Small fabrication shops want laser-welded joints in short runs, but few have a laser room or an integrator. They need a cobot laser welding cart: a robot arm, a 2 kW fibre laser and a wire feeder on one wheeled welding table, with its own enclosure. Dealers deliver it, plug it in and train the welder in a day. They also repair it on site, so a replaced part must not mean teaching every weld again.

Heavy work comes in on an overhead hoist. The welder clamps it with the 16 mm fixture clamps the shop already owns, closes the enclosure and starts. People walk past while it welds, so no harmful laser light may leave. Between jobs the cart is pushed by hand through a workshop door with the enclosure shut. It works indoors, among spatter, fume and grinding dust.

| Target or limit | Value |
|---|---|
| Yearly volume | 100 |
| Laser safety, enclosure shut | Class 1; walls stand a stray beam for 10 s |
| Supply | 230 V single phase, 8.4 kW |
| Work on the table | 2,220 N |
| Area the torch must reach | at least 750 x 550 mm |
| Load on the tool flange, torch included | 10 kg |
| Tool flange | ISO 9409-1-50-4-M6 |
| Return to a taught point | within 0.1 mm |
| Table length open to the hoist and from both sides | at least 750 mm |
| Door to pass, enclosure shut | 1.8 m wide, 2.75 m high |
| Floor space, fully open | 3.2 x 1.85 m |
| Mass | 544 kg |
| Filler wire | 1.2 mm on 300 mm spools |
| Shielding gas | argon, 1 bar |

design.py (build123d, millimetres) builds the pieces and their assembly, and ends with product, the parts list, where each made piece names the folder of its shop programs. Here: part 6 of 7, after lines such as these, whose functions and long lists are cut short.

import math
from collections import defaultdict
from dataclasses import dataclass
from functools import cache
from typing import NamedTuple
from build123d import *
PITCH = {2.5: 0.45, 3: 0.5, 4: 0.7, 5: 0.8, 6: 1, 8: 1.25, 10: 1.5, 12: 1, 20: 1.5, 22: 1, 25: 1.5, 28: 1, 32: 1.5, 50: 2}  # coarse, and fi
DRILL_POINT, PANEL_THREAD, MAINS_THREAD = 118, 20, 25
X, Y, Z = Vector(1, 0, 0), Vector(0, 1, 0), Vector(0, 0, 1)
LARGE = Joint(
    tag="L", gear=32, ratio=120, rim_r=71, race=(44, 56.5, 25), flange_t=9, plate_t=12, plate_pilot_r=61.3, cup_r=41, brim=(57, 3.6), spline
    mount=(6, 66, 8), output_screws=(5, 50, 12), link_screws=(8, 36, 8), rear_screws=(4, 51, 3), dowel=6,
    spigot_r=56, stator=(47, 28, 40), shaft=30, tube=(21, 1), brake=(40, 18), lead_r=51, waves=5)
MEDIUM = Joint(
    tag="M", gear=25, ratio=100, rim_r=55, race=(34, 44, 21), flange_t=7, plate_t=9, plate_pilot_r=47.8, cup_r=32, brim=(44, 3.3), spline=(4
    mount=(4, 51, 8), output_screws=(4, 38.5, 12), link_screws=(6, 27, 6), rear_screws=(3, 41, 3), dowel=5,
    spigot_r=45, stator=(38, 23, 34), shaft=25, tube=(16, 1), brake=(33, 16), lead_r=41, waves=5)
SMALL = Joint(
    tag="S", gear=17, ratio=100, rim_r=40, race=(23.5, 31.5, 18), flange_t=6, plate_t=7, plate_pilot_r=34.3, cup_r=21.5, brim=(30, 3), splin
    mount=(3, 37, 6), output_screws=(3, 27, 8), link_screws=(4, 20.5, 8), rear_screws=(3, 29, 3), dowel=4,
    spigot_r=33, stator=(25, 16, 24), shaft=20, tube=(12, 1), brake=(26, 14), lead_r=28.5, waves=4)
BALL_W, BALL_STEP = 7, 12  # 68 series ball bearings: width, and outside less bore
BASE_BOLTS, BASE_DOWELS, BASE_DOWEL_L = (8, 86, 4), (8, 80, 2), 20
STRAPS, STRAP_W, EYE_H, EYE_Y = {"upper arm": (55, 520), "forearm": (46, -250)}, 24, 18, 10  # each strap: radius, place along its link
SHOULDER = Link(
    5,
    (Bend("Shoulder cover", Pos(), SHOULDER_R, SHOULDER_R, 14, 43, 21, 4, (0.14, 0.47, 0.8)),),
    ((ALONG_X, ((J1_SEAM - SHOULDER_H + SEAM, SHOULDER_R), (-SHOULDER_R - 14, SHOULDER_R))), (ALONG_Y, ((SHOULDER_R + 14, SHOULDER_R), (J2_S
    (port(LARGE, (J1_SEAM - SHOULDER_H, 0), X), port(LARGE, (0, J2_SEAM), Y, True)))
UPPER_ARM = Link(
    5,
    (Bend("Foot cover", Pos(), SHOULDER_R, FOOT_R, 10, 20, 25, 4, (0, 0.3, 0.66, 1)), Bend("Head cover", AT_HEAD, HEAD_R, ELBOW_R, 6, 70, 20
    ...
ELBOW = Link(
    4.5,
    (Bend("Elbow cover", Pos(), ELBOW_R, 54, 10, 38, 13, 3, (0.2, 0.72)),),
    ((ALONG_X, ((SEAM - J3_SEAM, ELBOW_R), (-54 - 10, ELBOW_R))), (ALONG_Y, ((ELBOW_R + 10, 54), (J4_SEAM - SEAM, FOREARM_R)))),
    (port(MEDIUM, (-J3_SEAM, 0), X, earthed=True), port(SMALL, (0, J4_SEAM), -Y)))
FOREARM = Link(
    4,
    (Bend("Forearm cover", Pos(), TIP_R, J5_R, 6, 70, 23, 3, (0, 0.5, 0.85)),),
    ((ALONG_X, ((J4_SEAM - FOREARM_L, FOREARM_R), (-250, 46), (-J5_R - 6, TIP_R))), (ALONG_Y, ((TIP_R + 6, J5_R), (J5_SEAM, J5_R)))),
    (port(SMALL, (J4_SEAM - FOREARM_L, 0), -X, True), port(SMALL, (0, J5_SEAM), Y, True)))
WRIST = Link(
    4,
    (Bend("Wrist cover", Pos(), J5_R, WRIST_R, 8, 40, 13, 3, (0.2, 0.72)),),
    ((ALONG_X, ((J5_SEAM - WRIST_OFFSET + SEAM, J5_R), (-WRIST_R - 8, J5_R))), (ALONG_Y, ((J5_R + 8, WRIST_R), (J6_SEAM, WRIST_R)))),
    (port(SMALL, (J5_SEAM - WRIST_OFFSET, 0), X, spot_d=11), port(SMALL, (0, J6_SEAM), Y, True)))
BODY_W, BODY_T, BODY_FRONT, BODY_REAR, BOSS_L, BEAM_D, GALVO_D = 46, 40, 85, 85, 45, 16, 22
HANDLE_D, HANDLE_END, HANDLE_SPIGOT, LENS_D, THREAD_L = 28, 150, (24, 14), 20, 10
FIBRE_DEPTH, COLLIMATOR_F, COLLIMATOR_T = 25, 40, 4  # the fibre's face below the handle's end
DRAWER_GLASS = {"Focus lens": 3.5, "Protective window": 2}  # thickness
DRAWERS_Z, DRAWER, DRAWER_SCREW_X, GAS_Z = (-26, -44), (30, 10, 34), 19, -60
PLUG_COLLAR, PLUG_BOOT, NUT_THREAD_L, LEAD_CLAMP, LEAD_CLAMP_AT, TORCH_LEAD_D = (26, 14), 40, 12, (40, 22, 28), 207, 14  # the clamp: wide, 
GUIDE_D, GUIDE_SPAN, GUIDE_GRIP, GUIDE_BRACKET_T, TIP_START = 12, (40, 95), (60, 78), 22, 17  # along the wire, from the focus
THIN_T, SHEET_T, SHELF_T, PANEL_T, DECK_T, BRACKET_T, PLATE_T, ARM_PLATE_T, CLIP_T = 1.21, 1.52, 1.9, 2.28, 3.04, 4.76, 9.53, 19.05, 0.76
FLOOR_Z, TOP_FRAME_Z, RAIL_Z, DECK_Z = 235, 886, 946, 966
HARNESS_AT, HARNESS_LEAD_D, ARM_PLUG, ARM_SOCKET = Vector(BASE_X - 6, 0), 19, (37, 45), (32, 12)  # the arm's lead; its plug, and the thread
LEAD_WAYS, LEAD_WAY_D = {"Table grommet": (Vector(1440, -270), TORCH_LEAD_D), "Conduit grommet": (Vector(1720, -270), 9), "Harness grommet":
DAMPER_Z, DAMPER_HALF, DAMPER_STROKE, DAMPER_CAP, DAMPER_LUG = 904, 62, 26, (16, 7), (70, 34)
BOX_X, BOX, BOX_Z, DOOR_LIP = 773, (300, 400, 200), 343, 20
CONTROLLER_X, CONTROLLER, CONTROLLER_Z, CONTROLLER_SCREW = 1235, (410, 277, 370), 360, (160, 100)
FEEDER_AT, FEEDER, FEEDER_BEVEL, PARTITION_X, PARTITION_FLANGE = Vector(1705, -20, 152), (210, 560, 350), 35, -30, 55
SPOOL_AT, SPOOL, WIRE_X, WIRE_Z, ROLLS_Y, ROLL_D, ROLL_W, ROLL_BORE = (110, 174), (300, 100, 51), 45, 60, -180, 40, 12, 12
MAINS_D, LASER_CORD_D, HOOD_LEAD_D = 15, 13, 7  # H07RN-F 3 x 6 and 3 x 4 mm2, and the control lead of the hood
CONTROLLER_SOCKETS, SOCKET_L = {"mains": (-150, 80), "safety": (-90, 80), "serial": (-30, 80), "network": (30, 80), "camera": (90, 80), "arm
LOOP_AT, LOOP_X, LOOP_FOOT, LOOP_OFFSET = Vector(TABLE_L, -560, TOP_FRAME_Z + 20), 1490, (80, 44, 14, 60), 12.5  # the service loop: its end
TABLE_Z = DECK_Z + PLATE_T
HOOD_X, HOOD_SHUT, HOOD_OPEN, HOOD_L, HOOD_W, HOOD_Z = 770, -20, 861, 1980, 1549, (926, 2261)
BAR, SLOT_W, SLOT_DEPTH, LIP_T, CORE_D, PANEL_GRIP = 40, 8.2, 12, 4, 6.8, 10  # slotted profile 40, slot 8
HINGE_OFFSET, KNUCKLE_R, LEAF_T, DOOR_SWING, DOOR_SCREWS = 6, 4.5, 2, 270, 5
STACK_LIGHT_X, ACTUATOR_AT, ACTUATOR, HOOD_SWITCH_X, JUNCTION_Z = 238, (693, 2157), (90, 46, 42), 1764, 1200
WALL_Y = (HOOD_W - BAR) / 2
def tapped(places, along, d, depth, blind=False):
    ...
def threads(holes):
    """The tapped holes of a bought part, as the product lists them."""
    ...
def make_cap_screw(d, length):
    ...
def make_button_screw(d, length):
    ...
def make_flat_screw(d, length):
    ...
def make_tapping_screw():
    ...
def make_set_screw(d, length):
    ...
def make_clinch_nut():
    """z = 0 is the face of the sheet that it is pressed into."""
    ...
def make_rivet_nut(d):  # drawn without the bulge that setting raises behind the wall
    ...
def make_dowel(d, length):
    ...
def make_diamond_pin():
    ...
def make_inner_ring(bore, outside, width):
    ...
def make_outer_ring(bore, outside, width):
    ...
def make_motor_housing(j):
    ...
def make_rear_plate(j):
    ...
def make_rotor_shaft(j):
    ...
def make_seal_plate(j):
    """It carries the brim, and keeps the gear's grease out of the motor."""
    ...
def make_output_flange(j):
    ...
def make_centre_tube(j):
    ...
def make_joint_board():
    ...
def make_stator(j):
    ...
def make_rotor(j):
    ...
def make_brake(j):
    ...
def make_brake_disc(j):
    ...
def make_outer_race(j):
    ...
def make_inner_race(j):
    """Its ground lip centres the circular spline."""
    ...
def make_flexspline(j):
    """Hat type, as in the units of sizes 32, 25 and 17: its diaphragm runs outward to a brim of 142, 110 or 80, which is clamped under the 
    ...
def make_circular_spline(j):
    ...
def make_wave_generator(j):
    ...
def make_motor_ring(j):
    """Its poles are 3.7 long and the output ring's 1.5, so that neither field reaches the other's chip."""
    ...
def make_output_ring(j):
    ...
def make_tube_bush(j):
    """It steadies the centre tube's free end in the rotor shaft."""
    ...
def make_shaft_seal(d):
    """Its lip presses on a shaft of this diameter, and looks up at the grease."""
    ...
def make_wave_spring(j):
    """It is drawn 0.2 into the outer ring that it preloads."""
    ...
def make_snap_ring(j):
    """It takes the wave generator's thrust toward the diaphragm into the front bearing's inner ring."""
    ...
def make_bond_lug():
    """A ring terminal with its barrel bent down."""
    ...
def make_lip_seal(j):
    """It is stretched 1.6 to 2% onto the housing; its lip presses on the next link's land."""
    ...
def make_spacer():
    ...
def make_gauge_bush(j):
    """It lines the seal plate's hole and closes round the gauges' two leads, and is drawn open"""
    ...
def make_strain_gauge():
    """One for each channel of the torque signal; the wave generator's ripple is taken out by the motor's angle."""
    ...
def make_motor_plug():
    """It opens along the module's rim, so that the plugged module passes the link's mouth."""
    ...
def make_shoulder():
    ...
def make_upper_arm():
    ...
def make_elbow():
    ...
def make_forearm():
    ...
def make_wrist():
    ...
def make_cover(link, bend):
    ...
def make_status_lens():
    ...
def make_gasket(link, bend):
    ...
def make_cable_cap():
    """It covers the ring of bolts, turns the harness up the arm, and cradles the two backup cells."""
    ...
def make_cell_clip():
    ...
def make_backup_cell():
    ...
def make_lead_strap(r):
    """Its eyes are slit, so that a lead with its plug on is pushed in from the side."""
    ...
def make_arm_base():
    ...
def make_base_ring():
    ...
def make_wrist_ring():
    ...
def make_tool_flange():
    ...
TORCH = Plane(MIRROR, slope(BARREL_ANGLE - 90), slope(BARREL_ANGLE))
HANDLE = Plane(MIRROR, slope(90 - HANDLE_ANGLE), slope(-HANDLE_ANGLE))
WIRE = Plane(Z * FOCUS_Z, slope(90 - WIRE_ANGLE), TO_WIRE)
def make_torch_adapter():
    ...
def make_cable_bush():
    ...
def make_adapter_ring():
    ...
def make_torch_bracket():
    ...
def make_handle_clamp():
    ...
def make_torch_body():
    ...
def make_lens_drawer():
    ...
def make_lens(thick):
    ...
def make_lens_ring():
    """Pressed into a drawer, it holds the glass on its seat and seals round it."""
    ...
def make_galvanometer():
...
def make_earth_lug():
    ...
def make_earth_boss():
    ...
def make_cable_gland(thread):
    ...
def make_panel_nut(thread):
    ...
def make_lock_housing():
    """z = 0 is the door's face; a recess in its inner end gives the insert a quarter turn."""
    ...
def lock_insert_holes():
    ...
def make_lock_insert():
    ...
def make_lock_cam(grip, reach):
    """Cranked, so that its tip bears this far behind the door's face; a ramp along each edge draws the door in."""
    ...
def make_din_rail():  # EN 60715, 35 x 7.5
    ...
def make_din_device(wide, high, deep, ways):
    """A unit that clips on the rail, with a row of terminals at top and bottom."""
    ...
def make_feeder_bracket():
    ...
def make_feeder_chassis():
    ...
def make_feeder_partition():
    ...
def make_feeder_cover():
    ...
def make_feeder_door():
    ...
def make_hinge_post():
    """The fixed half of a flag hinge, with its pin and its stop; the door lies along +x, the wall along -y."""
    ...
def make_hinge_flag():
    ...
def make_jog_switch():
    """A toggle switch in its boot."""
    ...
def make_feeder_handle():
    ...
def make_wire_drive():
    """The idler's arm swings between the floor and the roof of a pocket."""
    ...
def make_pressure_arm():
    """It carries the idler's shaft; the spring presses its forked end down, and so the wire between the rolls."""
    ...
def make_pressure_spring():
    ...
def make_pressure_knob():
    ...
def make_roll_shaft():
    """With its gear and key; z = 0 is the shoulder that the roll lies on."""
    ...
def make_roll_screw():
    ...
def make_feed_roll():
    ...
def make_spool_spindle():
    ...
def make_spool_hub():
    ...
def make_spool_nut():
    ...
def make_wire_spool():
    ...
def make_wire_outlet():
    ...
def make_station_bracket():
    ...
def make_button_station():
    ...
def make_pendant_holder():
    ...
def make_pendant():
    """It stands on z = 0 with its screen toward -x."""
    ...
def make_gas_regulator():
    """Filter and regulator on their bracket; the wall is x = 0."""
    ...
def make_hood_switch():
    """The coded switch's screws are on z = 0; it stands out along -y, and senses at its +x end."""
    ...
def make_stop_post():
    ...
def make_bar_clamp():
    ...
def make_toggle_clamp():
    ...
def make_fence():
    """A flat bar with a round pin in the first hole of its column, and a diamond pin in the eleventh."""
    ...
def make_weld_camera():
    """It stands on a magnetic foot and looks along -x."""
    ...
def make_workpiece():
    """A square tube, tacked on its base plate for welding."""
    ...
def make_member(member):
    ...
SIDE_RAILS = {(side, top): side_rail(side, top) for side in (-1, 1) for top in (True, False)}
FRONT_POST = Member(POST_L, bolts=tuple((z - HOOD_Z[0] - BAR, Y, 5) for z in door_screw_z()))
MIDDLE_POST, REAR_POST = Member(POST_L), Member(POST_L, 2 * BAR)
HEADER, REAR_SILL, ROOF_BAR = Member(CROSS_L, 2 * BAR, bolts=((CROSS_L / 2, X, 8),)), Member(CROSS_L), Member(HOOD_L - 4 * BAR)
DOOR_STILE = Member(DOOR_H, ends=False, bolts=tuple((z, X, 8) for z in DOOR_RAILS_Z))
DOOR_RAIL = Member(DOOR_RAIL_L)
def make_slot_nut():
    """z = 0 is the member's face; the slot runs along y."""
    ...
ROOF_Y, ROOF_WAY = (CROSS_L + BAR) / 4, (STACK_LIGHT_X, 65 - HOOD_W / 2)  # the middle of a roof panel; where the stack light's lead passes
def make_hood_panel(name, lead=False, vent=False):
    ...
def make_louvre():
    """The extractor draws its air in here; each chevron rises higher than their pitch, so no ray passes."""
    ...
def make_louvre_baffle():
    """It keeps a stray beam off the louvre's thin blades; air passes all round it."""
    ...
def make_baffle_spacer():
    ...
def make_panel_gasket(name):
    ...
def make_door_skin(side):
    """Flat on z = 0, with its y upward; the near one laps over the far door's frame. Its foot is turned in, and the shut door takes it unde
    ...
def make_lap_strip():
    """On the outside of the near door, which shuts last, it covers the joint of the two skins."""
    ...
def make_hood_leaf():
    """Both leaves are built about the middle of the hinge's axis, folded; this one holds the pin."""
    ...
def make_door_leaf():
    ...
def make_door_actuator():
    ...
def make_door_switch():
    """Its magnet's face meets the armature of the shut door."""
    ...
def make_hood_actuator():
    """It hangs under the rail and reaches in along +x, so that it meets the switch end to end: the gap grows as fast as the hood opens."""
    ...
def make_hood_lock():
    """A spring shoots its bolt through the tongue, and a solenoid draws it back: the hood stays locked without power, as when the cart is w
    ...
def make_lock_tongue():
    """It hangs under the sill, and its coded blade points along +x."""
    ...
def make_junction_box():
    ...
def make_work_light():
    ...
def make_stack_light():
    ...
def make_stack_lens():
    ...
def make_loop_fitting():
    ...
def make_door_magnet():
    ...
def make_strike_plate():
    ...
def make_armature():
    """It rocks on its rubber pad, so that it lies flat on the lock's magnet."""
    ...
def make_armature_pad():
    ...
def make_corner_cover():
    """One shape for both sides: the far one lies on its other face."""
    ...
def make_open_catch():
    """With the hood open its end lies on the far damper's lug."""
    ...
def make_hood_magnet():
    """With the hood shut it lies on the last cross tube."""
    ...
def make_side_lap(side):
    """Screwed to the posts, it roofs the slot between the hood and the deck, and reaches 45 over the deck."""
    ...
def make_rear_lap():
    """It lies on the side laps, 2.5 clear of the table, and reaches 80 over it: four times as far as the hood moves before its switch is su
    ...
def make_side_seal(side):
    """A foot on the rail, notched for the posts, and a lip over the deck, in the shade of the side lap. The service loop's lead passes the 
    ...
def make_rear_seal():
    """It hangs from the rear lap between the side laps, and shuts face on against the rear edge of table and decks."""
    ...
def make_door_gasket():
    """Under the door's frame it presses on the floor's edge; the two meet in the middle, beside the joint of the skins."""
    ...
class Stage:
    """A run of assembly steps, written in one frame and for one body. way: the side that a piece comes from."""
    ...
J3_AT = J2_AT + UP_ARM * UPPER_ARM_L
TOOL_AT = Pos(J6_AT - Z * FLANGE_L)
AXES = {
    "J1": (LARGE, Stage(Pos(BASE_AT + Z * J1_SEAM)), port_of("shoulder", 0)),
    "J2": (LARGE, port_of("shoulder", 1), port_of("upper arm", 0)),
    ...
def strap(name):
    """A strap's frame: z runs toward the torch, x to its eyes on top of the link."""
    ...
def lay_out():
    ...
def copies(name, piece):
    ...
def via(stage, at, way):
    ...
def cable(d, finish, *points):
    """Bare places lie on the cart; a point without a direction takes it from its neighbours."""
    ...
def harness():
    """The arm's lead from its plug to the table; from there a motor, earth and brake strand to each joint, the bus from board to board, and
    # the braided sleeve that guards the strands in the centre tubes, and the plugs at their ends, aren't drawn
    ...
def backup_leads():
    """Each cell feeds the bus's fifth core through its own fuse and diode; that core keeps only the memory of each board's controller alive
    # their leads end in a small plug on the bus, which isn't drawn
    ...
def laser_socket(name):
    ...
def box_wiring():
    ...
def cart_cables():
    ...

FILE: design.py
def torch_leads():
    """The lead with fibre, gas, scanner wires and contact wire, and the wire's conduit; both slide in the straps on the arm, and draw their slack from a bow behind it."""
    tool, feeder = TOOL_AT.position, Stage(Pos(FEEDER_AT))
    handle, wire = Stage(TOOL_AT * HANDLE.location, "flange"), Stage(TOOL_AT * TORCH.location * WIRE.location, "flange")
    torch = Stage(TOOL_AT * TORCH.location, "flange")
    (lead_at, lead_d), (conduit_at, conduit_d) = LEAD_WAYS["Table grommet"], LEAD_WAYS["Conduit grommet"]
    table = lambda at: [["cart", at + Z * z, Z] for z in (DECK_Z - 20, TABLE_Z + 20)]
    straps = lambda side: [via(strap(name), (r + EYE_H, side * EYE_Y, 0), Z) for name, (r, _) in STRAPS.items()]
    joint, sense = handle.point(Z * (HANDLE_END + PLUG_BOOT)), torch.at(sense_frame())
    return [
        cable(lead_d, "grey rubber", ["cart", laser_socket("torch"), Y], ["cart", (660, 420, 755), X], (1330, 200, 770), ["cart", (1440, -100, 775), -Y], *table(lead_at),
              ["cart", (1745, -185, 1350), (0.35, 0.75, 0.55)], ["upper arm", (1375, 110, 1570), (-1, 0.1, -0.15)], straps(1)[0], ["elbow", J3_AT + Vector(-45, 105, 110), (-0.25, -0.9, 0.4)], straps(1)[1],
              ["forearm", tool + Vector(90, 35, 200), (-0.75, 0.6, -0.2)], ["flange", tool + Vector(-165, 40, 80), (-0.8, -0.35, -0.5)], via(handle, Z * (LEAD_CLAMP_AT + LEAD_CLAMP[1] / 2), -Z), via(handle, Z * (HANDLE_END + PLUG_BOOT), -Z)),
        cable(conduit_d, "grey rubber", via(feeder, (WIRE_X, -FEEDER[1] / 2 - 36, WIRE_Z), -Y), (1690, -440, 230), (1620, -450, 400), (1610, -420, 700), *table(conduit_at), ["cart", (1680, -200, 1440)], ["upper arm", (1340, -30, 1630)],
              straps(-1)[0], ["elbow", J3_AT + Vector(0, 30, 170)], straps(-1)[1], ["forearm", tool + Vector(150, 0, 180), (-0.6, 0.4, -0.7)], ["forearm", tool + Vector(118, 5, 30)], ["flange", tool + Vector(85, 0, -190)],
              ["flange", tool + Vector(-20, 0, -330)], via(wire, Z * (GUIDE_SPAN[1] + 18), -Z), via(wire, Z * (GUIDE_SPAN[1] + 4), -Z)),
        cable(1.2, "copper", via(wire, Z * (GUIDE_SPAN[1] + 4), -Z), via(wire, (0, 0, 0), -Z)),
        cable(6, "blue rubber", ["flange", joint + Vector(0, -9, -4), -HANDLE.z_dir - Y * 0.6], via(handle, (-10, -33, 145), -Z - X * 0.4), via(handle, (-44, -24, 85), -Z - X * 0.5 + Y * 0.3), via(torch, (BODY_W / 2 + 42, 0, GAS_Z + 28), -Z), via(torch, (BODY_W / 2 + 12, 0, GAS_Z), -X)),
        cable(4, "black rubber", ["flange", joint + Vector(0, 9, -4), -HANDLE.z_dir + Y * 0.5], via(handle, (0, 38, 125), -Z), via(torch, (40, -42, BODY_REAR), -X), via(torch, (0, -5, BODY_REAR + 8), Y)),
        cable(1.5, "black rubber", ["flange", joint + Vector(-3, 8, -4), -HANDLE.z_dir + Y * 0.7], via(handle, (-6, 29, 140), -Z), via(handle, (-6, 28, 50), -Z), via(torch, (0, -26, -70), -Z),
              via(sense, (0, 12, -15), -Y), via(sense, (0, 4.6, -7), Z))]


def hood_cables():
    """The service loop hangs below the hood in a wide bow, long enough to double back when the hood is shut; its lead goes on to the junction box, and from there one runs to each lamp and switch."""
    on = lambda x, y, z, *way: ["hood", (HOOD_X + x, y, z), *way]
    inner, top, rear = BAR - HOOD_W / 2, HOOD_Z[1] - BAR, HOOD_L - 1.5 * BAR
    riser = lambda k: [on(rear, inner + 8 + 7 * k, JUNCTION_Z + 60, Z), on(rear - 5, inner + 8 + 7 * k, top - 70, Z), on(rear - 70, inner + 8 + 7 * k, top - 8, -X)]
    switch_y, loop_y = HOOD_W / 2 + HINGE_OFFSET - ACTUATOR_AT[0], LOOP_OFFSET - WALL_Y
    return [
        cable(32, "black rubber", ["cart", LOOP_AT + X * LOOP_FOOT[2], X], ["cart", (2020, -440, 870), (-0.1, 1, -0.3)], ["cart", (2120, -325, 840), (1, 0, -0.1)],
              on(LOOP_X - 40, -450, 835, (-0.2, -1, -0.1)), on(LOOP_X - 50, -650, 810, (0.5, -1, 0)), on(LOOP_X, loop_y, HOOD_Z[0] - LOOP_FOOT[2], Z)),
        cable(HOOD_LEAD_D, "black rubber", on(LOOP_X, loop_y, HOOD_Z[0] - LOOP_FOOT[2], Z), on(LOOP_X, loop_y, HOOD_Z[0] + BAR + 12, Z), on(LOOP_X + 80, loop_y, HOOD_Z[0] + BAR + 60, X),
              on(rear - 100, inner + 18, JUNCTION_Z - 150, X + Z * 0.5), on(rear, inner + 30, JUNCTION_Z - 60, Z)),
        cable(5, "black rubber", *riser(0), on(STACK_LIGHT_X + 70, inner + 14, top - 14, -X), on(*ROOF_WAY, top + 10, Z), on(*ROOF_WAY, top + 32, Z),
              on(STACK_LIGHT_X, 14 - WALL_Y, HOOD_Z[1] + 14, -Y)),
        *(cable(5, "yellow rubber", *riser(k), on(180, inner + 8 + 7 * k, top - 8, -X), on(120, inner + 90, top - 10 * k, Y), on(120, y - 60, top - 10 * k, Y), on(1.5 * BAR + 13, y, top - 10 * k - 10, -X))
          for k, y in enumerate(both(switch_y), 1)),
        cable(5, "white rubber", *riser(3)[:2], on(rear - 40, inner + 100, top - 8, Y), on(rear - 60, -90, top - 10, Y), on(HOOD_L / 2 + 450, 0, top - 11, -X))]


def cables():
    return harness() + backup_leads() + box_wiring() + cart_cables() + torch_leads() + hood_cables()


# ---------------------------------------------------------------- the taught weld: two edges of the workpiece's cap; J1 to J6 at each point
# It is run dry with the hood open, as when it is taught; the beam is released only once hood and doors are shut.
TAUGHT = (  # with the feed roll's angle, and the seconds that the move takes
    ((6.3, -25.5, 18.2, 0, 7.3, 6.3), 0, 0.6),  # lift clear of the clamps
    ((-28.4, -31.6, 33.3, 19.9, -3.7, -28.3), 0, 0.7),  # over the start
    ((-26.6, -29, 45.7, 20.6, -18.4, -31.8), 0, 0.5),  # start of the far edge
    ((-26.1, -34, 53.9, 20.9, -21.6, -32.5), 120, 0.9),  # its end
    ((-9.6, -38.5, 63.8, 11.1, -43, 24.6), 160, 0.4),  # round the corner
    ((0.7, -28, 52.6, -10.7, -42.4, 86.2), 200, 0.4),  # start of the rear edge
    ((3.9, -25.6, 48.7, -11.6, -40.3, 89.6), 320, 0.9),  # its end
    ((-5.2, -58.8, 60.9, 0, -2, 24.8), 320, 0.8),  # park
)
SHOW = [{"move": {**dict(zip(AXES, angles)), "drive roll": roll}, "seconds": seconds} for angles, roll, seconds in TAUGHT] + [
    {"move": {"hood": HOOD_SHUT - HOOD_X}, "seconds": 1}, {"move": {"far door": DOOR_SWING, "near door": DOOR_SWING - 60}, "seconds": 1}, {"move": {"near door": DOOR_SWING}, "seconds": 0.4}]

STEEL, TUBE_STEEL, SHAFT_STEEL, TOOL_STEEL, STAINLESS, COPPER = "mild steel S235", "structural steel S355", "steel C45", "tool steel O1", "stainless steel 303", "copper"
ALUMINIUM, HARD_ALUMINIUM, SHEET_ALUMINIUM, PROFILE_ALUMINIUM, CAST_ALUMINIUM = (f"aluminium {grade}" for grade in ("6061-T6", "7075-T6", "5052-H32", "6063-T6", "A356"))
NYLON, RUBBER, SHEET_STAINLESS, INSULATOR = "PA12", "rubber NBR", "stainless steel 304", "phenolic laminate"
GUARD_ALUMINIUM = "aluminium 1050-H14"  # it leads heat away from a stray beam faster than the alloys do
CASTER, HOOD_GUIDE = "caster 203 x 50 polyurethane 450 kg, rigid or swivel with brake", "profile rail linear guide size 20 x 1900 with two carriages"
LASER_SOURCE, ROBOT_CONTROLLER = "air-cooled fibre laser source 2 kW, 230 V 26 A", "robot controller with six servo amplifiers, two-channel stop input, safety-rated monitored zone with two-channel output, and powered camera port, 230 V 10 A"
WIRE_DRIVE, SPOOL_HUB = "two-roll wire drive with sprung idler arm, insulating housing and worm wheel, motor 24 V 50 W", "spool hub 51 mm with friction brake"
BUTTON_STATION, TEACH_PENDANT = "button station 24 V: start, reset, emergency stop", "teach pendant 24 V with emergency stop"
PIANO_HINGE, SIGNAL_TOWER = "continuous hinge 1216 x 2, 270 degrees", "LED stack light 24 V 4 W, four tiers"
WALL_BOX, CAM_LOCK = "steel wall box 300 x 400 x 200, IP66, with hinged door and holes to order", "quarter-turn cam lock M20"
FLAG_HINGE, DAMPER = "weld-on lift-off flag hinge 10 x 40, stop at 120 degrees", "double-ended hydraulic shock absorber M20 x 1.5, stroke 26, 40 J, spring return"
CONTACTOR_32 = "safety contactor 230 V 32 A with mirror contact, coil 24 V"


def male_thread(d, z0, z1, at=(0, 0)):
    return [{"male": True, "d": d, "pitch": PITCH[d], "from": [*at, z0], "to": [*at, z1]}]


def arm_socket_thread():
    (x, z), (d, grip) = CONTROLLER_SOCKETS["arm"], ARM_SOCKET
    end = Vector(x, CONTROLLER[1] + SOCKET_L, z)
    return [{"male": True, "d": d, "pitch": PITCH[d], "from": end, "to": end - Y * (grip + 2)}]


if __name__ == "__main__":
    lay_out()
    assembly = Compound(children=[
        *copies("Low side tube", make_low_side_tube()),  # Low side tube
        *copies("Low cross tube", make_low_cross_tube()),  # Low cross tube
        *copies("Front caster bar", make_caster_bar(True)),  # Front caster bar
        *copies("Rear caster bar", make_caster_bar(False)),  # Rear caster bar
        *copies("Shelf", make_shelf()),  # Shelf
        *copies("Box riser", make_riser(True)),  # Box riser
        *copies("Controller riser", make_riser(False)),  # Controller riser
        *copies("Front panel", make_end_panel(True)),  # Front panel
        *copies("Rear panel", make_end_panel(False)),  # Rear panel
        *copies("Cross tube", make_cross_tube(False)),  # Cross tube
        *copies("Rear cross tube", make_cross_tube(True)),  # Rear cross tube
        *copies("Long stringer", make_stringer(0)),  # Long stringer
        *copies("Middle stringer", make_stringer(2)),  # Middle stringer
        *copies("Rear stringer", make_stringer(3)),  # Rear stringer
        *copies("Near long tube", make_long_tube(-1)),  # Near long tube
        *copies("Far long tube", make_long_tube(1)),  # Far long tube
        *copies("Damper lug", make_damper_lug()),  # Damper lug
        *copies("Rear leg", make_rear_leg()),  # Rear leg
        *copies("Leg plate", make_leg_plate()),  # Leg plate
        *copies("Spatter pan", make_spatter_pan()),  # Spatter pan
        *copies("Side panel", make_side_panel()),  # Side panel
        *copies("Station bracket", make_station_bracket()),  # Station bracket
        *copies("Pendant holder", make_pendant_holder()),  # Pendant holder
        *copies("Feeder bracket", make_feeder_bracket()),  # Feeder bracket
        *copies("Feeder chassis", make_feeder_chassis()),  # Feeder chassis
        *copies("Feeder partition", make_feeder_partition()),  # Feeder partition
        *copies("Feeder cover", make_feeder_cover()),  # Feeder cover
        *copies("Feeder door", make_feeder_door()),  # Feeder door
        *copies("Hinge post", make_hinge_post()),  # Hinge post
        *copies("Hinge flag", make_hinge_flag()),  # Hinge flag
        *copies("Electrical box", make_electrical_box()),  # Electrical box
        *copies("Box door", make_box_door()),  # Box door
        *copies("Box gasket", make_box_gasket()),  # Box gasket
        *copies("Hinge pin", make_hinge_pin()),  # Hinge pin
        *copies("Table", make_table()),  # Table
        *copies("Arm plate", make_arm_plate()),  # Arm plate
        *copies("Rail stop", make_rail_stop()),  # Rail stop
        *copies("Left carriage pad", make_carriage_pad(-1)),  # Left carriage pad
        *copies("Right carriage pad", make_carriage_pad(1)),  # Right carriage pad
        *copies("Side deck", make_side_deck()),  # Side deck
        *copies("Rail beam", make_rail_beam()),  # Rail beam
        *copies("Feed roll", make_feed_roll()),  # Feed roll
        *copies("Hood rail", make_hood_rail()),  # Hood rail
        *copies("Carriage", make_carriage()),  # Carriage
        *copies("Hood damper", make_damper()),  # Hood damper
        *copies("Damper rod", make_damper_rod()),  # Damper rod
        *copies("Rigid caster", make_rigid_caster()),  # Rigid caster
        *copies("Swivel plate", make_swivel_plate()),  # Swivel plate
        *copies("Swivel fork", make_swivel_fork()),  # Swivel fork
        *copies("Wheel hub", make_wheel_hub()),  # Wheel hub
        *copies("Wheel tread", make_wheel_tread()),  # Wheel tread
        *copies("Floor lock", make_floor_lock()),  # Floor lock
        *copies("Levelling foot", make_levelling_foot()),  # Levelling foot
        *copies("Bow handle", make_bow_handle()),  # Bow handle
        *copies("Grommet", make_grommet(20, PANEL_T, 12)),  # Grommet
        *copies("Blanking plug", make_grommet(20, SHEET_T, 0)),  # Blanking plug
        *copies("Table grommet", make_grommet(LEAD_WAY_D, PLATE_T, LEAD_WAYS["Table grommet"][1])),  # Table grommet
        *copies("Conduit grommet", make_grommet(LEAD_WAY_D, PLATE_T, LEAD_WAYS["Conduit grommet"][1])),  # Conduit grommet
        *copies("Harness grommet", make_grommet(LEAD_WAY_D, PLATE_T, LEAD_WAYS["Harness grommet"][1])),  # Harness grommet
        *copies("Camera grommet", make_grommet(LEAD_WAY_D, PLATE_T, LEAD_WAYS["Camera grommet"][1])),  # Camera grommet
        *copies("Roof grommet", make_grommet(20, THIN_T, 5)),  # Roof grommet
        *copies("Lead sleeve", make_lead_sleeve()),  # Lead sleeve
        *copies("Laser case", make_laser_case()),  # Laser case
        *copies("Laser bezel", make_laser_bezel()),  # Laser bezel
        *copies("Laser screen", make_laser_screen()),  # Laser screen
        *copies("Laser stop button", make_stop_button()),  # Laser stop button
        *copies("Controller", make_controller()),  # Controller
        *copies("Controller vent", make_controller_vent()),  # Controller vent
        *copies("Controller fan", make_controller_fan()),  # Controller fan
        *copies("Breaker handle", make_breaker_handle()),  # Breaker handle
        *copies("Arm plug", make_arm_plug()),  # Arm plug
        *copies("Box lock", make_lock_housing()),  # Box lock
        *copies("Lock insert", make_lock_insert()),  # Lock insert
        *copies("Box cam", make_lock_cam(BOX[2] - BOX_SHOULDER + SHEET_T, 36)),  # Box cam
        *copies("Feeder cam", make_lock_cam(2 * SHEET_T, 30)),  # Feeder cam
        *copies("Panel nut", make_panel_nut(PANEL_THREAD)),  # Panel nut
        *copies("DIN rail", make_din_rail()),  # DIN rail
        *copies("Main breaker", make_din_device(*DIN_UNITS["Main breaker"][2])),  # Main breaker
        *copies("Laser breaker", make_din_device(*DIN_UNITS["Laser breaker"][2])),  # Laser breaker
        *copies("Branch breaker", make_din_device(*DIN_UNITS["Branch breaker"][2])),  # Branch breaker
        *copies("Laser contactor", make_din_device(*DIN_UNITS["Laser contactor"][2])),  # Laser contactor
        *copies("Second laser contactor", make_din_device(*CONTACTOR)),  # Second laser contactor
        *copies("Signal module", make_din_device(*DIN_UNITS["Signal module"][2])),  # Signal module
        *copies("Signal terminals", make_din_device(*DIN_UNITS["Signal terminals"][2])),  # Signal terminals
        *copies("Terminal row", make_din_device(*DIN_UNITS["Terminal row"][2])),  # Terminal row
        *copies("Fuse terminals", make_din_device(*DIN_UNITS["Fuse terminals"][2])),  # Fuse terminals
        *copies("Safety relay", make_din_device(*DIN_UNITS["Safety relay"][2])),  # Safety relay
        *copies("Guard relay", make_din_device(*DIN_UNITS["Guard relay"][2])),  # Guard relay
        *copies("Power supply", make_din_device(*DIN_UNITS["Power supply"][2])),  # Power supply
        *copies("Button station", make_button_station()),  # Button station
        *copies("Start button", make_push_button()),  # Start button
        *copies("Reset button", make_push_button()),  # Reset button
        *copies("Stop button", make_stop_button()),  # Stop button
        *copies("Pendant", make_pendant()),  # Pendant
        *copies("Pendant stop button", make_stop_button()),  # Pendant stop button
        *copies("Gas regulator", make_gas_regulator()),  # Gas regulator
        *copies("Hood switch", make_hood_switch()),  # Hood switch
        *copies("Feeder handle", make_feeder_handle()),  # Feeder handle
        *copies("Wire drive", make_wire_drive()),  # Wire drive
        *copies("Pressure arm", make_pressure_arm()),  # Pressure arm
        *copies("Pressure spring", make_pressure_spring()),  # Pressure spring
        *copies("Pressure knob", make_pressure_knob()),  # Pressure knob
        *copies("Roll shaft", make_roll_shaft()),  # Roll shaft
        *copies("Roll screw", make_roll_screw()),  # Roll screw
        *copies("Spool spindle", make_spool_spindle()),  # Spool spindle
        *copies("Spool hub", make_spool_hub()),  # Spool hub
        *copies("Wire spool", make_wire_spool()),  # Wire spool
        *copies("Wire outlet", make_wire_outlet()),  # Wire outlet
        *copies("Jog switch", make_jog_switch()),  # Jog switch
        *copies("Workpiece", make_workpiece()),  # Workpiece
        *copies("Stop post", make_stop_post()),  # Stop post
        *copies("Bar clamp", make_bar_clamp()),  # Bar clamp
        *copies("Toggle clamp", make_toggle_clamp()),  # Toggle clamp
        *copies("Fence", make_fence()),  # Fence
        *copies("Weld camera", make_weld_camera()),  # Weld camera
        *copies("Arm base", make_arm_base()),  # Arm base
        *copies("Shoulder", make_shoulder()),  # Shoulder
        *copies("Upper arm", make_upper_arm()),  # Upper arm
        *copies("Elbow", make_elbow()),  # Elbow
        *copies("Forearm", make_forearm()),  # Forearm
        *copies("Wrist", make_wrist()),  # Wrist
        *copies("Shoulder cover", make_cover(SHOULDER, SHOULDER.bends[0])),  # Shoulder cover
        *copies("Shoulder cover gasket", make_gasket(SHOULDER, SHOULDER.bends[0])),  # Shoulder cover gasket
        *copies("Foot cover", make_cover(UPPER_ARM, UPPER_ARM.bends[0])),  # Foot cover
        *copies("Foot cover gasket", make_gasket(UPPER_ARM, UPPER_ARM.bends[0])),  # Foot cover gasket
        *copies("Head cover", make_cover(UPPER_ARM, UPPER_ARM.bends[1])),  # Head cover

        *copies("Head cover gasket", make_gasket(UPPER_ARM, UPPER_ARM.bends[1])),  # Head cover gasket
        *copies("Elbow cover", make_cover(ELBOW, ELBOW.bends[0])),  # Elbow cover
        *copies("Elbow cover gasket", make_gasket(ELBOW, ELBOW.bends[0])),  # Elbow cover gasket
        *copies("Forearm cover", make_cover(FOREARM, FOREARM.bends[0])),  # Forearm cover
        *copies("Forearm cover gasket", make_gasket(FOREARM, FOREARM.bends[0])),  # Forearm cover gasket
        *copies("Wrist cover", make_cover(WRIST, WRIST.bends[0])),  # Wrist cover
        *copies("Wrist cover gasket", make_gasket(WRIST, WRIST.bends[0])),  # Wrist cover gasket
        *copies("Status lens", make_status_lens()),  # Status lens
        *copies("Base ring", make_base_ring()),  # Base ring
        *copies("Wrist ring", make_wrist_ring()),  # Wrist ring
        *copies("Adapter ring", make_adapter_ring()),  # Adapter ring
        *copies("Cable cap", make_cable_cap()),  # Cable cap
        *copies("Cell clip", make_cell_clip()),  # Cell clip
        *copies("Tube plug", make_tube_plug()),  # Tube plug
        *copies("Backup cell", make_backup_cell()),  # Backup cell
        *copies("Tool flange", make_tool_flange()),  # Tool flange
        *copies("Motor housing L", make_motor_housing(LARGE)),  # Motor housing L
        *copies("Rear plate L", make_rear_plate(LARGE)),  # Rear plate L
        *copies("Rotor shaft L", make_rotor_shaft(LARGE)),  # Rotor shaft L
        *copies("Seal plate L", make_seal_plate(LARGE)),  # Seal plate L
        *copies("Gauge bush L", make_gauge_bush(LARGE)),  # Gauge bush L
        *copies("Output flange L", make_output_flange(LARGE)),  # Output flange L
        *copies("Centre tube L", make_centre_tube(LARGE)),  # Centre tube L
        *copies("Stator L", make_stator(LARGE)),  # Stator L
        *copies("Rotor L", make_rotor(LARGE)),  # Rotor L
        *copies("Brake L", make_brake(LARGE)),  # Brake L
        *copies("Brake disc L", make_brake_disc(LARGE)),  # Brake disc L
        *copies("Outer race L", make_outer_race(LARGE)),  # Outer race L
        *copies("Inner race L", make_inner_race(LARGE)),  # Inner race L
        *copies("Flexspline L", make_flexspline(LARGE)),  # Flexspline L
        *copies("Circular spline L", make_circular_spline(LARGE)),  # Circular spline L
        *copies("Wave generator L", make_wave_generator(LARGE)),  # Wave generator L
        *copies("Bearing inner L", make_inner_ring(LARGE.shaft, LARGE.shaft + BALL_STEP, BALL_W)),  # Bearing inner L
        *copies("Bearing outer L", make_outer_ring(LARGE.shaft, LARGE.shaft + BALL_STEP, BALL_W)),  # Bearing outer L
        *copies("Motor ring L", make_motor_ring(LARGE)),  # Motor ring L
        *copies("Output ring L", make_output_ring(LARGE)),  # Output ring L
        *copies("Lip seal L", make_lip_seal(LARGE)),  # Lip seal L
        *copies("Shaft seal L", make_shaft_seal(LARGE.seat_d)),  # Shaft seal L
        *copies("Output seal L", make_shaft_seal(LARGE.land_d)),  # Output seal L
        *copies("Tube bush L", make_tube_bush(LARGE)),  # Tube bush L
        *copies("Wave spring L", make_wave_spring(LARGE)),  # Wave spring L
        *copies("Snap ring L", make_snap_ring(LARGE)),  # Snap ring L
        *copies("Motor housing M", make_motor_housing(MEDIUM)),  # Motor housing M
        *copies("Rear plate M", make_rear_plate(MEDIUM)),  # Rear plate M
        *copies("Rotor shaft M", make_rotor_shaft(MEDIUM)),  # Rotor shaft M
        *copies("Seal plate M", make_seal_plate(MEDIUM)),  # Seal plate M
        *copies("Gauge bush M", make_gauge_bush(MEDIUM)),  # Gauge bush M
        *copies("Output flange M", make_output_flange(MEDIUM)),  # Output flange M
        *copies("Centre tube M", make_centre_tube(MEDIUM)),  # Centre tube M
        *copies("Stator M", make_stator(MEDIUM)),  # Stator M
        *copies("Rotor M", make_rotor(MEDIUM)),  # Rotor M
        *copies("Brake M", make_brake(MEDIUM)),  # Brake M
        *copies("Brake disc M", make_brake_disc(MEDIUM)),  # Brake disc M
        *copies("Outer race M", make_outer_race(MEDIUM)),  # Outer race M
        *copies("Inner race M", make_inner_race(MEDIUM)),  # Inner race M
        *copies("Flexspline M", make_flexspline(MEDIUM)),  # Flexspline M
        *copies("Circular spline M", make_circular_spline(MEDIUM)),  # Circular spline M
        *copies("Wave generator M", make_wave_generator(MEDIUM)),  # Wave generator M
        *copies("Bearing inner M", make_inner_ring(MEDIUM.shaft, MEDIUM.shaft + BALL_STEP, BALL_W)),  # Bearing inner M
        *copies("Bearing outer M", make_outer_ring(MEDIUM.shaft, MEDIUM.shaft + BALL_STEP, BALL_W)),  # Bearing outer M
        *copies("Motor ring M", make_motor_ring(MEDIUM)),  # Motor ring M
        *copies("Output ring M", make_output_ring(MEDIUM)),  # Output ring M
        *copies("Lip seal M", make_lip_seal(MEDIUM)),  # Lip seal M
        *copies("Shaft seal M", make_shaft_seal(MEDIUM.seat_d)),  # Shaft seal M
        *copies("Output seal M", make_shaft_seal(MEDIUM.land_d)),  # Output seal M
        *copies("Tube bush M", make_tube_bush(MEDIUM)),  # Tube bush M
        *copies("Wave spring M", make_wave_spring(MEDIUM)),  # Wave spring M
        *copies("Snap ring M", make_snap_ring(MEDIUM)),  # Snap ring M
        *copies("Motor housing S", make_motor_housing(SMALL)),  # Motor housing S
        *copies("Rear plate S", make_rear_plate(SMALL)),  # Rear plate S
        *copies("Rotor shaft S", make_rotor_shaft(SMALL)),  # Rotor shaft S
        *copies("Seal plate S", make_seal_plate(SMALL)),  # Seal plate S
        *copies("Gauge bush S", make_gauge_bush(SMALL)),  # Gauge bush S
        *copies("Output flange S", make_output_flange(SMALL)),  # Output flange S
        *copies("Centre tube S", make_centre_tube(SMALL)),  # Centre tube S
        *copies("Stator S", make_stator(SMALL)),  # Stator S
        *copies("Rotor S", make_rotor(SMALL)),  # Rotor S
        *copies("Brake S", make_brake(SMALL)),  # Brake S
        *copies("Brake disc S", make_brake_disc(SMALL)),  # Brake disc S
        *copies("Outer race S", make_outer_race(SMALL)),  # Outer race S
        *copies("Inner race S", make_inner_race(SMALL)),  # Inner race S
        *copies("Flexspline S", make_flexspline(SMALL)),  # Flexspline S
        *copies("Circular spline S", make_circular_spline(SMALL)),  # Circular spline S
        *copies("Wave generator S", make_wave_generator(SMALL)),  # Wave generator S
        *copies("Bearing inner S", make_inner_ring(SMALL.shaft, SMALL.shaft + BALL_STEP, BALL_W)),  # Bearing inner S
        *copies("Bearing outer S", make_outer_ring(SMALL.shaft, SMALL.shaft + BALL_STEP, BALL_W)),  # Bearing outer S
        *copies("Motor ring S", make_motor_ring(SMALL)),  # Motor ring S
        *copies("Output ring S", make_output_ring(SMALL)),  # Output ring S
        *copies("Lip seal S", make_lip_seal(SMALL)),  # Lip seal S
        *copies("Shaft seal S", make_shaft_seal(SMALL.seat_d)),  # Shaft seal S
        *copies("Output seal S", make_shaft_seal(SMALL.land_d)),  # Output seal S
        *copies("Tube bush S", make_tube_bush(SMALL)),  # Tube bush S
        *copies("Wave spring S", make_wave_spring(SMALL)),  # Wave spring S
        *copies("Snap ring S", make_snap_ring(SMALL)),  # Snap ring S
        *copies("Upper arm strap", make_lead_strap(STRAPS["upper arm"][0])),  # Upper arm strap
        *copies("Forearm strap", make_lead_strap(STRAPS["forearm"][0])),  # Forearm strap
        *copies("Junction box", make_junction_box()),  # Junction box
        *copies("Earth lug", make_earth_lug()),  # Earth lug
        *copies("Bond lug", make_bond_lug()),  # Bond lug
        *copies("Joint board", make_joint_board()),  # Joint board
        *copies("Spacer", make_spacer()),  # Spacer
        *copies("Strain gauge", make_strain_gauge()),  # Strain gauge
        *copies("Motor plug", make_motor_plug()),  # Motor plug
        *copies("Torch adapter", make_torch_adapter()),  # Torch adapter
        *copies("Torch bracket", make_torch_bracket()),  # Torch bracket
        *copies("Handle clamp", make_handle_clamp()),  # Handle clamp
        *copies("Torch body", make_torch_body()),  # Torch body
        *copies("Lens drawer", make_lens_drawer()),  # Lens drawer
        *copies("Torch handle", make_torch_handle()),  # Torch handle
        *copies("Lock collar", make_lock_collar()),  # Lock collar
        *copies("Focus tube", make_focus_tube()),  # Focus tube
        *copies("Nozzle", make_nozzle()),  # Nozzle
        *copies("Guide bracket", make_guide_bracket()),  # Guide bracket
        *copies("Wire guide", make_wire_guide()),  # Wire guide
        *copies("Wire tip", make_wire_tip()),  # Wire tip
        *copies("Focus lens", make_lens(DRAWER_GLASS["Focus lens"])),  # Focus lens
        *copies("Protective window", make_lens(DRAWER_GLASS["Protective window"])),  # Protective window
        *copies("Collimator lens", make_lens(COLLIMATOR_T)),  # Collimator lens
        *copies("Galvanometer", make_galvanometer()),  # Galvanometer
        *copies("Fibre plug", make_fibre_plug()),  # Fibre plug
        *copies("Fibre nut", make_fibre_nut()),  # Fibre nut
        *copies("Lead stay", make_lead_stay()),  # Lead stay
        *copies("Lead clamp", make_lead_clamp()),  # Lead clamp
        *copies("Nose sleeve", make_nose_sleeve()),  # Nose sleeve
        *copies("Gas fitting", make_gas_fitting()),  # Gas fitting
        *copies("Teach buttons", make_teach_buttons()),  # Teach buttons
        *copies("Near top rail", make_member(SIDE_RAILS[-1, True])),  # Near top rail
        *copies("Near bottom rail", make_member(SIDE_RAILS[-1, False])),  # Near bottom rail
        *copies("Far top rail", make_member(SIDE_RAILS[1, True])),  # Far top rail
        *copies("Far bottom rail", make_member(SIDE_RAILS[1, False])),  # Far bottom rail
        *copies("Front post", make_member(FRONT_POST)),  # Front post
        *copies("Middle post", make_member(MIDDLE_POST)),  # Middle post
        *copies("Rear post", make_member(REAR_POST)),  # Rear post
        *copies("Header", make_member(HEADER)),  # Header
        *copies("Rear sill", make_member(REAR_SILL)),  # Rear sill
        *copies("Roof bar", make_member(ROOF_BAR)),  # Roof bar
        *copies("Door stile", make_member(DOOR_STILE)),  # Door stile
        *copies("Door rail", make_member(DOOR_RAIL)),  # Door rail
        *copies("Front side panel", make_hood_panel("Front side")),  # Front side panel
        *copies("Front side gasket", make_panel_gasket("Front side")),  # Front side gasket
        *copies("Rear side panel", make_hood_panel("Rear side")),  # Rear side panel
        *copies("Rear side gasket", make_panel_gasket("Rear side")),  # Rear side gasket
        *copies("Back panel", make_hood_panel("Back")),  # Back panel
        *copies("Back gasket", make_panel_gasket("Back")),  # Back gasket
        *copies("Roof panel", make_hood_panel("Roof")),  # Roof panel
        *copies("Roof gasket", make_panel_gasket("Roof")),  # Roof gasket
        *copies("Near roof panel", make_hood_panel("Roof", lead=True)),  # Near roof panel
        *copies("Near door skin", make_door_skin(-1)),  # Near door skin
        *copies("Far door skin", make_door_skin(1)),  # Far door skin
        *copies("Corner cover", make_corner_cover()),  # Corner cover
        *copies("Slot nut", make_slot_nut()),  # Slot nut
        *copies("Hinge hood leaf", make_hood_leaf()),  # Hinge hood leaf
        *copies("Hinge door leaf", make_door_leaf()),  # Hinge door leaf
        *copies("Door actuator", make_door_actuator()),  # Door actuator
        *copies("Door switch", make_door_switch()),  # Door switch
        *copies("Hood actuator", make_hood_actuator()),  # Hood actuator
        *copies("Work light", make_work_light()),  # Work light
        *copies("Stack light", make_stack_light()),  # Stack light
        *copies("Stack light lens", make_stack_lens()),  # Stack light lens
        *copies("Door magnet", make_door_magnet()),  # Door magnet
        *copies("Hood magnet", make_hood_magnet()),  # Hood magnet
        *copies("Open catch", make_open_catch()),  # Open catch
        *copies("Strike plate", make_strike_plate()),  # Strike plate
        *copies("Armature plate", make_armature()),  # Armature plate
        *copies("Armature pad", make_armature_pad()),  # Armature pad
        *copies("Loop fitting", make_loop_fitting()),  # Loop fitting
        *copies("Side seal", make_side_seal(1)),  # Side seal
        *copies("Pierced side seal", make_side_seal(-1)),  # Pierced side seal
        *copies("Rear seal", make_rear_seal()),  # Rear seal
        *copies("Door gasket", make_door_gasket()),  # Door gasket
        *copies("Lap strip", make_lap_strip()),  # Lap strip
        *copies("Near side lap", make_side_lap(-1)),  # Near side lap
        *copies("Far side lap", make_side_lap(1)),  # Far side lap
        *copies("Rear lap", make_rear_lap()),  # Rear lap
        *copies("Vented side panel", make_hood_panel("Front side", vent=True)),  # Vented side panel
        *copies("Air louvre", make_louvre()),  # Air louvre
        *copies("Louvre baffle", make_louvre_baffle()),  # Louvre baffle
        *copies("Baffle spacer", make_baffle_spacer()),  # Baffle spacer
        *copies("Hood lock", make_hood_lock()),  # Hood lock
        *copies("Lock tongue", make_lock_tongue()),  # Lock tongue
        *copies("Rail buffer", make_rail_buffer()),  # Rail buffer
        *copies("Fume spigot", make_fume_spigot()),  # Fume spigot
        *copies("Cable gland", make_cable_gland(PANEL_THREAD)),  # Cable gland
        *copies("Mains gland", make_cable_gland(MAINS_THREAD)),  # Mains gland
        *copies("Mains gland nut", make_panel_nut(MAINS_THREAD)),  # Mains gland nut
        *copies("Earth boss", make_earth_boss()),  # Earth boss
        *copies("Rivet nut M5", make_rivet_nut(5)),  # Rivet nut M5
        *copies("Rivet nut M6", make_rivet_nut(6)),  # Rivet nut M6
        *copies("Spool nut", make_spool_nut()),  # Spool nut
        *copies("Lens ring", make_lens_ring()),  # Lens ring
        *copies("Cable bush", make_cable_bush()),  # Cable bush
        *copies("Conduit nipple", make_conduit_nipple()),  # Conduit nipple
        *copies("Clinch nut", make_clinch_nut()),  # Clinch nut
        *copies("Tapping screw", make_tapping_screw()),  # Tapping screw
        *copies("Button screw M5x8", make_button_screw(5, 8)),  # Button screw M5x8
        *copies("Button screw M5x10", make_button_screw(5, 10)),  # Button screw M5x10
        *copies("Button screw M5x12", make_button_screw(5, 12)),  # Button screw M5x12
        *copies("Button screw M5x16", make_button_screw(5, 16)),  # Button screw M5x16
        *copies("Button screw M5x20", make_button_screw(5, 20)),  # Button screw M5x20
        *copies("Button screw M5x25", make_button_screw(5, 25)),  # Button screw M5x25
        *copies("Button screw M6x20", make_button_screw(6, 20)),  # Button screw M6x20
        *copies("Button screw M6x60", make_button_screw(6, 60)),  # Button screw M6x60
        *copies("Cap screw M2.5x16", make_cap_screw(2.5, 16)),  # Cap screw M2.5x16
        *copies("Cap screw M3x6", make_cap_screw(3, 6)),  # Cap screw M3x6
        *copies("Cap screw M3x8", make_cap_screw(3, 8)),  # Cap screw M3x8
        *copies("Cap screw M3x16", make_cap_screw(3, 16)),  # Cap screw M3x16
        *copies("Cap screw M3x20", make_cap_screw(3, 20)),  # Cap screw M3x20
        *copies("Cap screw M3x30", make_cap_screw(3, 30)),  # Cap screw M3x30
        *copies("Cap screw M3x40", make_cap_screw(3, 40)),  # Cap screw M3x40
        *copies("Cap screw M4x10", make_cap_screw(4, 10)),  # Cap screw M4x10
        *copies("Cap screw M4x14", make_cap_screw(4, 14)),  # Cap screw M4x14
        *copies("Cap screw M4x16", make_cap_screw(4, 16)),  # Cap screw M4x16
        *copies("Cap screw M4x30", make_cap_screw(4, 30)),  # Cap screw M4x30
        *copies("Cap screw M4x35", make_cap_screw(4, 35)),  # Cap screw M4x35
        *copies("Cap screw M4x45", make_cap_screw(4, 45)),  # Cap screw M4x45
        *copies("Cap screw M5x20", make_cap_screw(5, 20)),  # Cap screw M5x20
        *copies("Cap screw M5x30", make_cap_screw(5, 30)),  # Cap screw M5x30
        *copies("Cap screw M5x35", make_cap_screw(5, 35)),  # Cap screw M5x35
        *copies("Cap screw M6x12", make_cap_screw(6, 12)),  # Cap screw M6x12
        *copies("Cap screw M6x16", make_cap_screw(6, 16)),  # Cap screw M6x16
        *copies("Cap screw M6x20", make_cap_screw(6, 20)),  # Cap screw M6x20
        *copies("Cap screw M6x35", make_cap_screw(6, 35)),  # Cap screw M6x35
        *copies("Cap screw M6x45", make_cap_screw(6, 45)),  # Cap screw M6x45
        *copies("Cap screw M6x60", make_cap_screw(6, 60)),  # Cap screw M6x60
        *copies("Cap screw M8x20", make_cap_screw(8, 20)),  # Cap screw M8x20
        *copies("Cap screw M8x30", make_cap_screw(8, 30)),  # Cap screw M8x30
        *copies("Cap screw M8x45", make_cap_screw(8, 45)),  # Cap screw M8x45
        *copies("Cap screw M8x90", make_cap_screw(8, 90)),  # Cap screw M8x90
        *copies("Cap screw M10x16", make_cap_screw(10, 16)),  # Cap screw M10x16
        *copies("Dowel 4x12", make_dowel(4, 12)),  # Dowel 4x12
        *copies("Dowel 5x16", make_dowel(5, 16)),  # Dowel 5x16
        *copies("Dowel 6x12", make_dowel(6, 12)),  # Dowel 6x12
        *copies("Dowel 6x20", make_dowel(6, 20)),  # Dowel 6x20
        *copies("Dowel 8x20", make_dowel(BASE_DOWELS[0], BASE_DOWEL_L)),  # Dowel 8x20
        *copies("Diamond pin", make_diamond_pin()),  # Diamond pin
        *copies("Flat screw M6x25", make_flat_screw(6, 25)),  # Flat screw M6x25
        *copies("Flat screw M5x14", make_flat_screw(5, 14)),  # Flat screw M5x14
        *copies("Set screw M4x6", make_set_screw(4, 6)),  # Set screw M4x6
    ])

    product = {
        "name": "Cobot laser welding cart",
        "yearly": 100,
        "pieces": {
            "Low side tube": {"folder": "low_side_tube", "material": TUBE_STEEL, "finish": "#161616 paint"},
            "Low cross tube": {"folder": "low_cross_tube", "material": TUBE_STEEL, "finish": "#161616 paint"},
            "Front caster bar": {"folder": "front_caster_bar", "material": STEEL, "finish": "#161616 paint"},
            "Rear caster bar": {"folder": "rear_caster_bar", "material": STEEL, "finish": "#161616 paint"},
            "Shelf": {"folder": "shelf", "material": STEEL, "finish": "#161616 paint"},
            "Box riser": {"folder": "box_riser", "material": STEEL, "finish": "#161616 paint"},
            "Controller riser": {"folder": "controller_riser", "material": STEEL, "finish": "#161616 paint"},
            "Front panel": {"folder": "front_panel", "material": STEEL, "finish": "#161616 paint"},
            "Rear panel": {"folder": "rear_panel", "material": STEEL, "finish": "#161616 paint"},
            "Cross tube": {"folder": "cross_tube", "material": TUBE_STEEL, "finish": "#161616 paint"},
            "Rear cross tube": {"folder": "rear_cross_tube", "material": TUBE_STEEL, "finish": "#161616 paint"},
            "Long stringer": {"folder": "long_stringer", "material": TUBE_STEEL, "finish": "#161616 paint"},
            "Middle stringer": {"folder": "middle_stringer", "material": TUBE_STEEL, "finish": "#161616 paint"},
            "Rear stringer": {"folder": "rear_stringer", "material": TUBE_STEEL, "finish": "#161616 paint"},
            "Near long tube": {"folder": "near_long_tube", "material": TUBE_STEEL, "finish": "#161616 paint"},
            "Far long tube": {"folder": "far_long_tube", "material": TUBE_STEEL, "finish": "#161616 paint"},
            "Damper lug": {"folder": "damper_lug", "material": STEEL, "finish": "#161616 paint"},
            "Rear leg": {"folder": "rear_leg", "material": TUBE_STEEL, "finish": "#161616 paint"},
            "Leg plate": {"folder": "leg_plate", "material": STEEL, "finish": "#161616 paint", "threads": threads(leg_plate_holes())},
            "Spatter pan": {"folder": "spatter_pan", "material": GUARD_ALUMINIUM, "finish": "#161616 paint"},
            "Side panel": {"folder": "side_panel", "material": SHEET_ALUMINIUM, "finish": "#161616 paint"},
            "Station bracket": {"folder": "station_bracket", "material": STEEL, "finish": "#161616 paint"},
            "Pendant holder": {"folder": "pendant_holder", "material": STEEL, "finish": "#161616 paint"},
            "Feeder bracket": {"folder": "feeder_bracket", "material": STEEL, "finish": "#161616 paint"},
            "Feeder chassis": {"folder": "feeder_chassis", "material": STEEL, "finish": "#161616 paint"},
            "Feeder partition": {"folder": "feeder_partition", "material": STEEL, "finish": "#161616 paint"},
            "Feeder cover": {"folder": "feeder_cover", "material": STEEL, "finish": "#161616 paint"},
            "Feeder door": {"folder": "feeder_door", "material": STEEL, "finish": "#161616 paint"},
            "Hinge post": {"bought": FLAG_HINGE, "finish": "#161616 paint", "material": "steel", "grams": 65},
            "Hinge flag": {"bought": FLAG_HINGE, "finish": "#161616 paint", "material": "steel", "grams": 32},
            "Electrical box": {"bought": WALL_BOX, "finish": "#b9bdb0 paint", "material": "steel", "grams": 4900},
            "Box door": {"bought": WALL_BOX, "finish": "#b9bdb0 paint", "material": "steel", "grams": 1800},
            "Box gasket": {"bought": "self-adhesive closed-cell foam gasket 10 x 4", "finish": "black rubber", "material": "foam", "grams": 12},
            "Hinge pin": {"bought": WALL_BOX, "finish": "zinc steel", "material": "steel", "grams": 4.5},
            "Table": {"folder": "table", "material": STEEL, "finish": "blackened steel"},
            "Arm plate": {"folder": "arm_plate", "material": STEEL, "finish": "#8fb08f paint"},
            "Rail stop": {"folder": "rail_stop", "material": STEEL, "finish": "zinc steel"},
            "Left carriage pad": {"folder": "left_carriage_pad", "material": STEEL, "finish": "zinc steel"},
            "Right carriage pad": {"folder": "right_carriage_pad", "material": STEEL, "finish": "zinc steel"},
            "Side deck": {"folder": "side_deck", "material": SHEET_ALUMINIUM, "finish": "aluminium"},
            "Rail beam": {"folder": "rail_beam", "material": ALUMINIUM, "finish": "aluminium"},
            "Feed roll": {"folder": "feed_roll", "material": TOOL_STEEL, "finish": "steel"},
            "Hood rail": {"bought": HOOD_GUIDE, "finish": "steel", "material": "steel", "grams": 4200},
            "Carriage": {"bought": HOOD_GUIDE, "finish": "steel", "material": "steel", "grams": 300, "threads": threads(carriage_holes())},
            "Hood damper": {"bought": DAMPER, "finish": "blackened steel", "material": "steel", "grams": 250, "threads": male_thread(PANEL_THREAD, *both(DAMPER_HALF))},
            "Damper rod": {"bought": DAMPER, "finish": "chrome", "material": "steel", "grams": 18},
            "Rigid caster": {"bought": CASTER, "finish": "zinc steel", "material": "steel", "grams": 1500},
            "Swivel plate": {"bought": CASTER, "finish": "zinc steel", "material": "steel", "grams": 800},
            "Swivel fork": {"bought": CASTER, "finish": "zinc steel", "material": "steel", "grams": 1700},
            "Wheel hub": {"bought": CASTER, "finish": "aluminium", "material": "aluminium", "grams": 900},
            "Wheel tread": {"bought": CASTER, "finish": "#f8761e plastic", "material": "polyurethane", "grams": 1050},
            "Floor lock": {"bought": "floor lock for 203 casters", "finish": "zinc steel", "material": "steel", "grams": 2500},
            "Levelling foot": {"bought": "levelling foot M10 x 75, pad 50", "finish": "zinc steel", "material": "steel", "grams": 215, "threads": male_thread(10, 20, 95)},
            "Bow handle": {"bought": "bow handle 120, M5", "finish": "black plastic", "material": "PA6", "grams": 45, "threads": threads(bow_handle_holes())},
            "Grommet": {"bought": "cable grommet 20", "finish": "black rubber", "material": "rubber", "grams": 3},
            "Blanking plug": {"bought": "blind grommet 20", "finish": "black rubber", "material": "rubber", "grams": 3},
            "Table grommet": {"bought": "split light-tight grommet 40 for a 14 lead", "finish": "black rubber", "material": "rubber", "grams": 22},
            "Conduit grommet": {"bought": "split light-tight grommet 40 for a 9 lead", "finish": "black rubber", "material": "rubber", "grams": 23},
            "Harness grommet": {"bought": "split light-tight grommet 40 for a 19 lead", "finish": "black rubber", "material": "rubber", "grams": 19},
            "Camera grommet": {"bought": "split light-tight grommet 40 for a 5 lead", "finish": "black rubber", "material": "rubber", "grams": 24},
            "Roof grommet": {"bought": "light-tight grommet 20 for a 5 lead", "finish": "black rubber", "material": "rubber", "grams": 3},
            "Lead sleeve": {"bought": "rubber sleeve 9 x 7 x 40", "finish": "black rubber", "material": "rubber", "grams": 1.2},
            "Laser case": {"bought": LASER_SOURCE, "finish": "#c4121f paint", "material": "steel", "grams": 39000},
            "Laser bezel": {"bought": LASER_SOURCE, "finish": "#222224 plastic", "material": "PC-ABS V0", "grams": 2700, "threads": threads(laser_holes())},
            "Laser screen": {"bought": LASER_SOURCE, "finish": "#3d4658 plastic", "material": "glass", "grams": 200},
            "Laser stop button": {"bought": LASER_SOURCE, "finish": "#e8402a plastic", "material": "PC", "grams": 40},
            "Controller": {"bought": ROBOT_CONTROLLER, "finish": "#3f4044 paint", "material": "steel", "grams": 19500, "threads": threads(controller_holes()) + arm_socket_thread()},
            "Controller vent": {"bought": ROBOT_CONTROLLER, "finish": "#4c4842 plastic", "material": "PC", "grams": 60},
            "Controller fan": {"bought": ROBOT_CONTROLLER, "finish": "#77746c paint", "material": "steel", "grams": 120},
            "Breaker handle": {"bought": ROBOT_CONTROLLER, "finish": "black plastic", "material": "PC", "grams": 80},
            "Arm plug": {"bought": "keyed circular plug M32, 41 poles with earth, 600 V", "finish": "aluminium", "material": "aluminium", "grams": 120, "threads": threads(tapped([Z * -ARM_SOCKET[1]], Z, *ARM_SOCKET))},
            "Box lock": {"bought": CAM_LOCK, "finish": "chrome", "material": "zinc", "grams": 30, "threads": male_thread(PANEL_THREAD, 0, -LOCK_L)},
            "Lock insert": {"bought": CAM_LOCK, "finish": "chrome", "material": "zinc", "grams": 16, "threads": threads(lock_insert_holes())},
            "Box cam": {"bought": CAM_LOCK, "finish": "zinc steel", "material": "steel", "grams": 20},
            "Feeder cam": {"bought": CAM_LOCK, "finish": "zinc steel", "material": "steel", "grams": 18},
            "Panel nut": {"bought": "lock nut M20 x 1.5", "finish": "chrome", "material": "brass", "grams": 6, "threads": threads(tapped([Vector()], Z, PANEL_THREAD, 4))},
            "DIN rail": {"bought": "DIN rail 35 x 7.5 x 270", "finish": "zinc steel", "material": "steel", "grams": 90},
            "Main breaker": {"bought": "circuit breaker 2-pole 230 V 40 A", "finish": "white plastic", "material": "PC V0", "grams": 240},
            "Laser breaker": {"bought": "circuit breaker 2-pole 230 V 32 A", "finish": "white plastic", "material": "PC V0", "grams": 240},
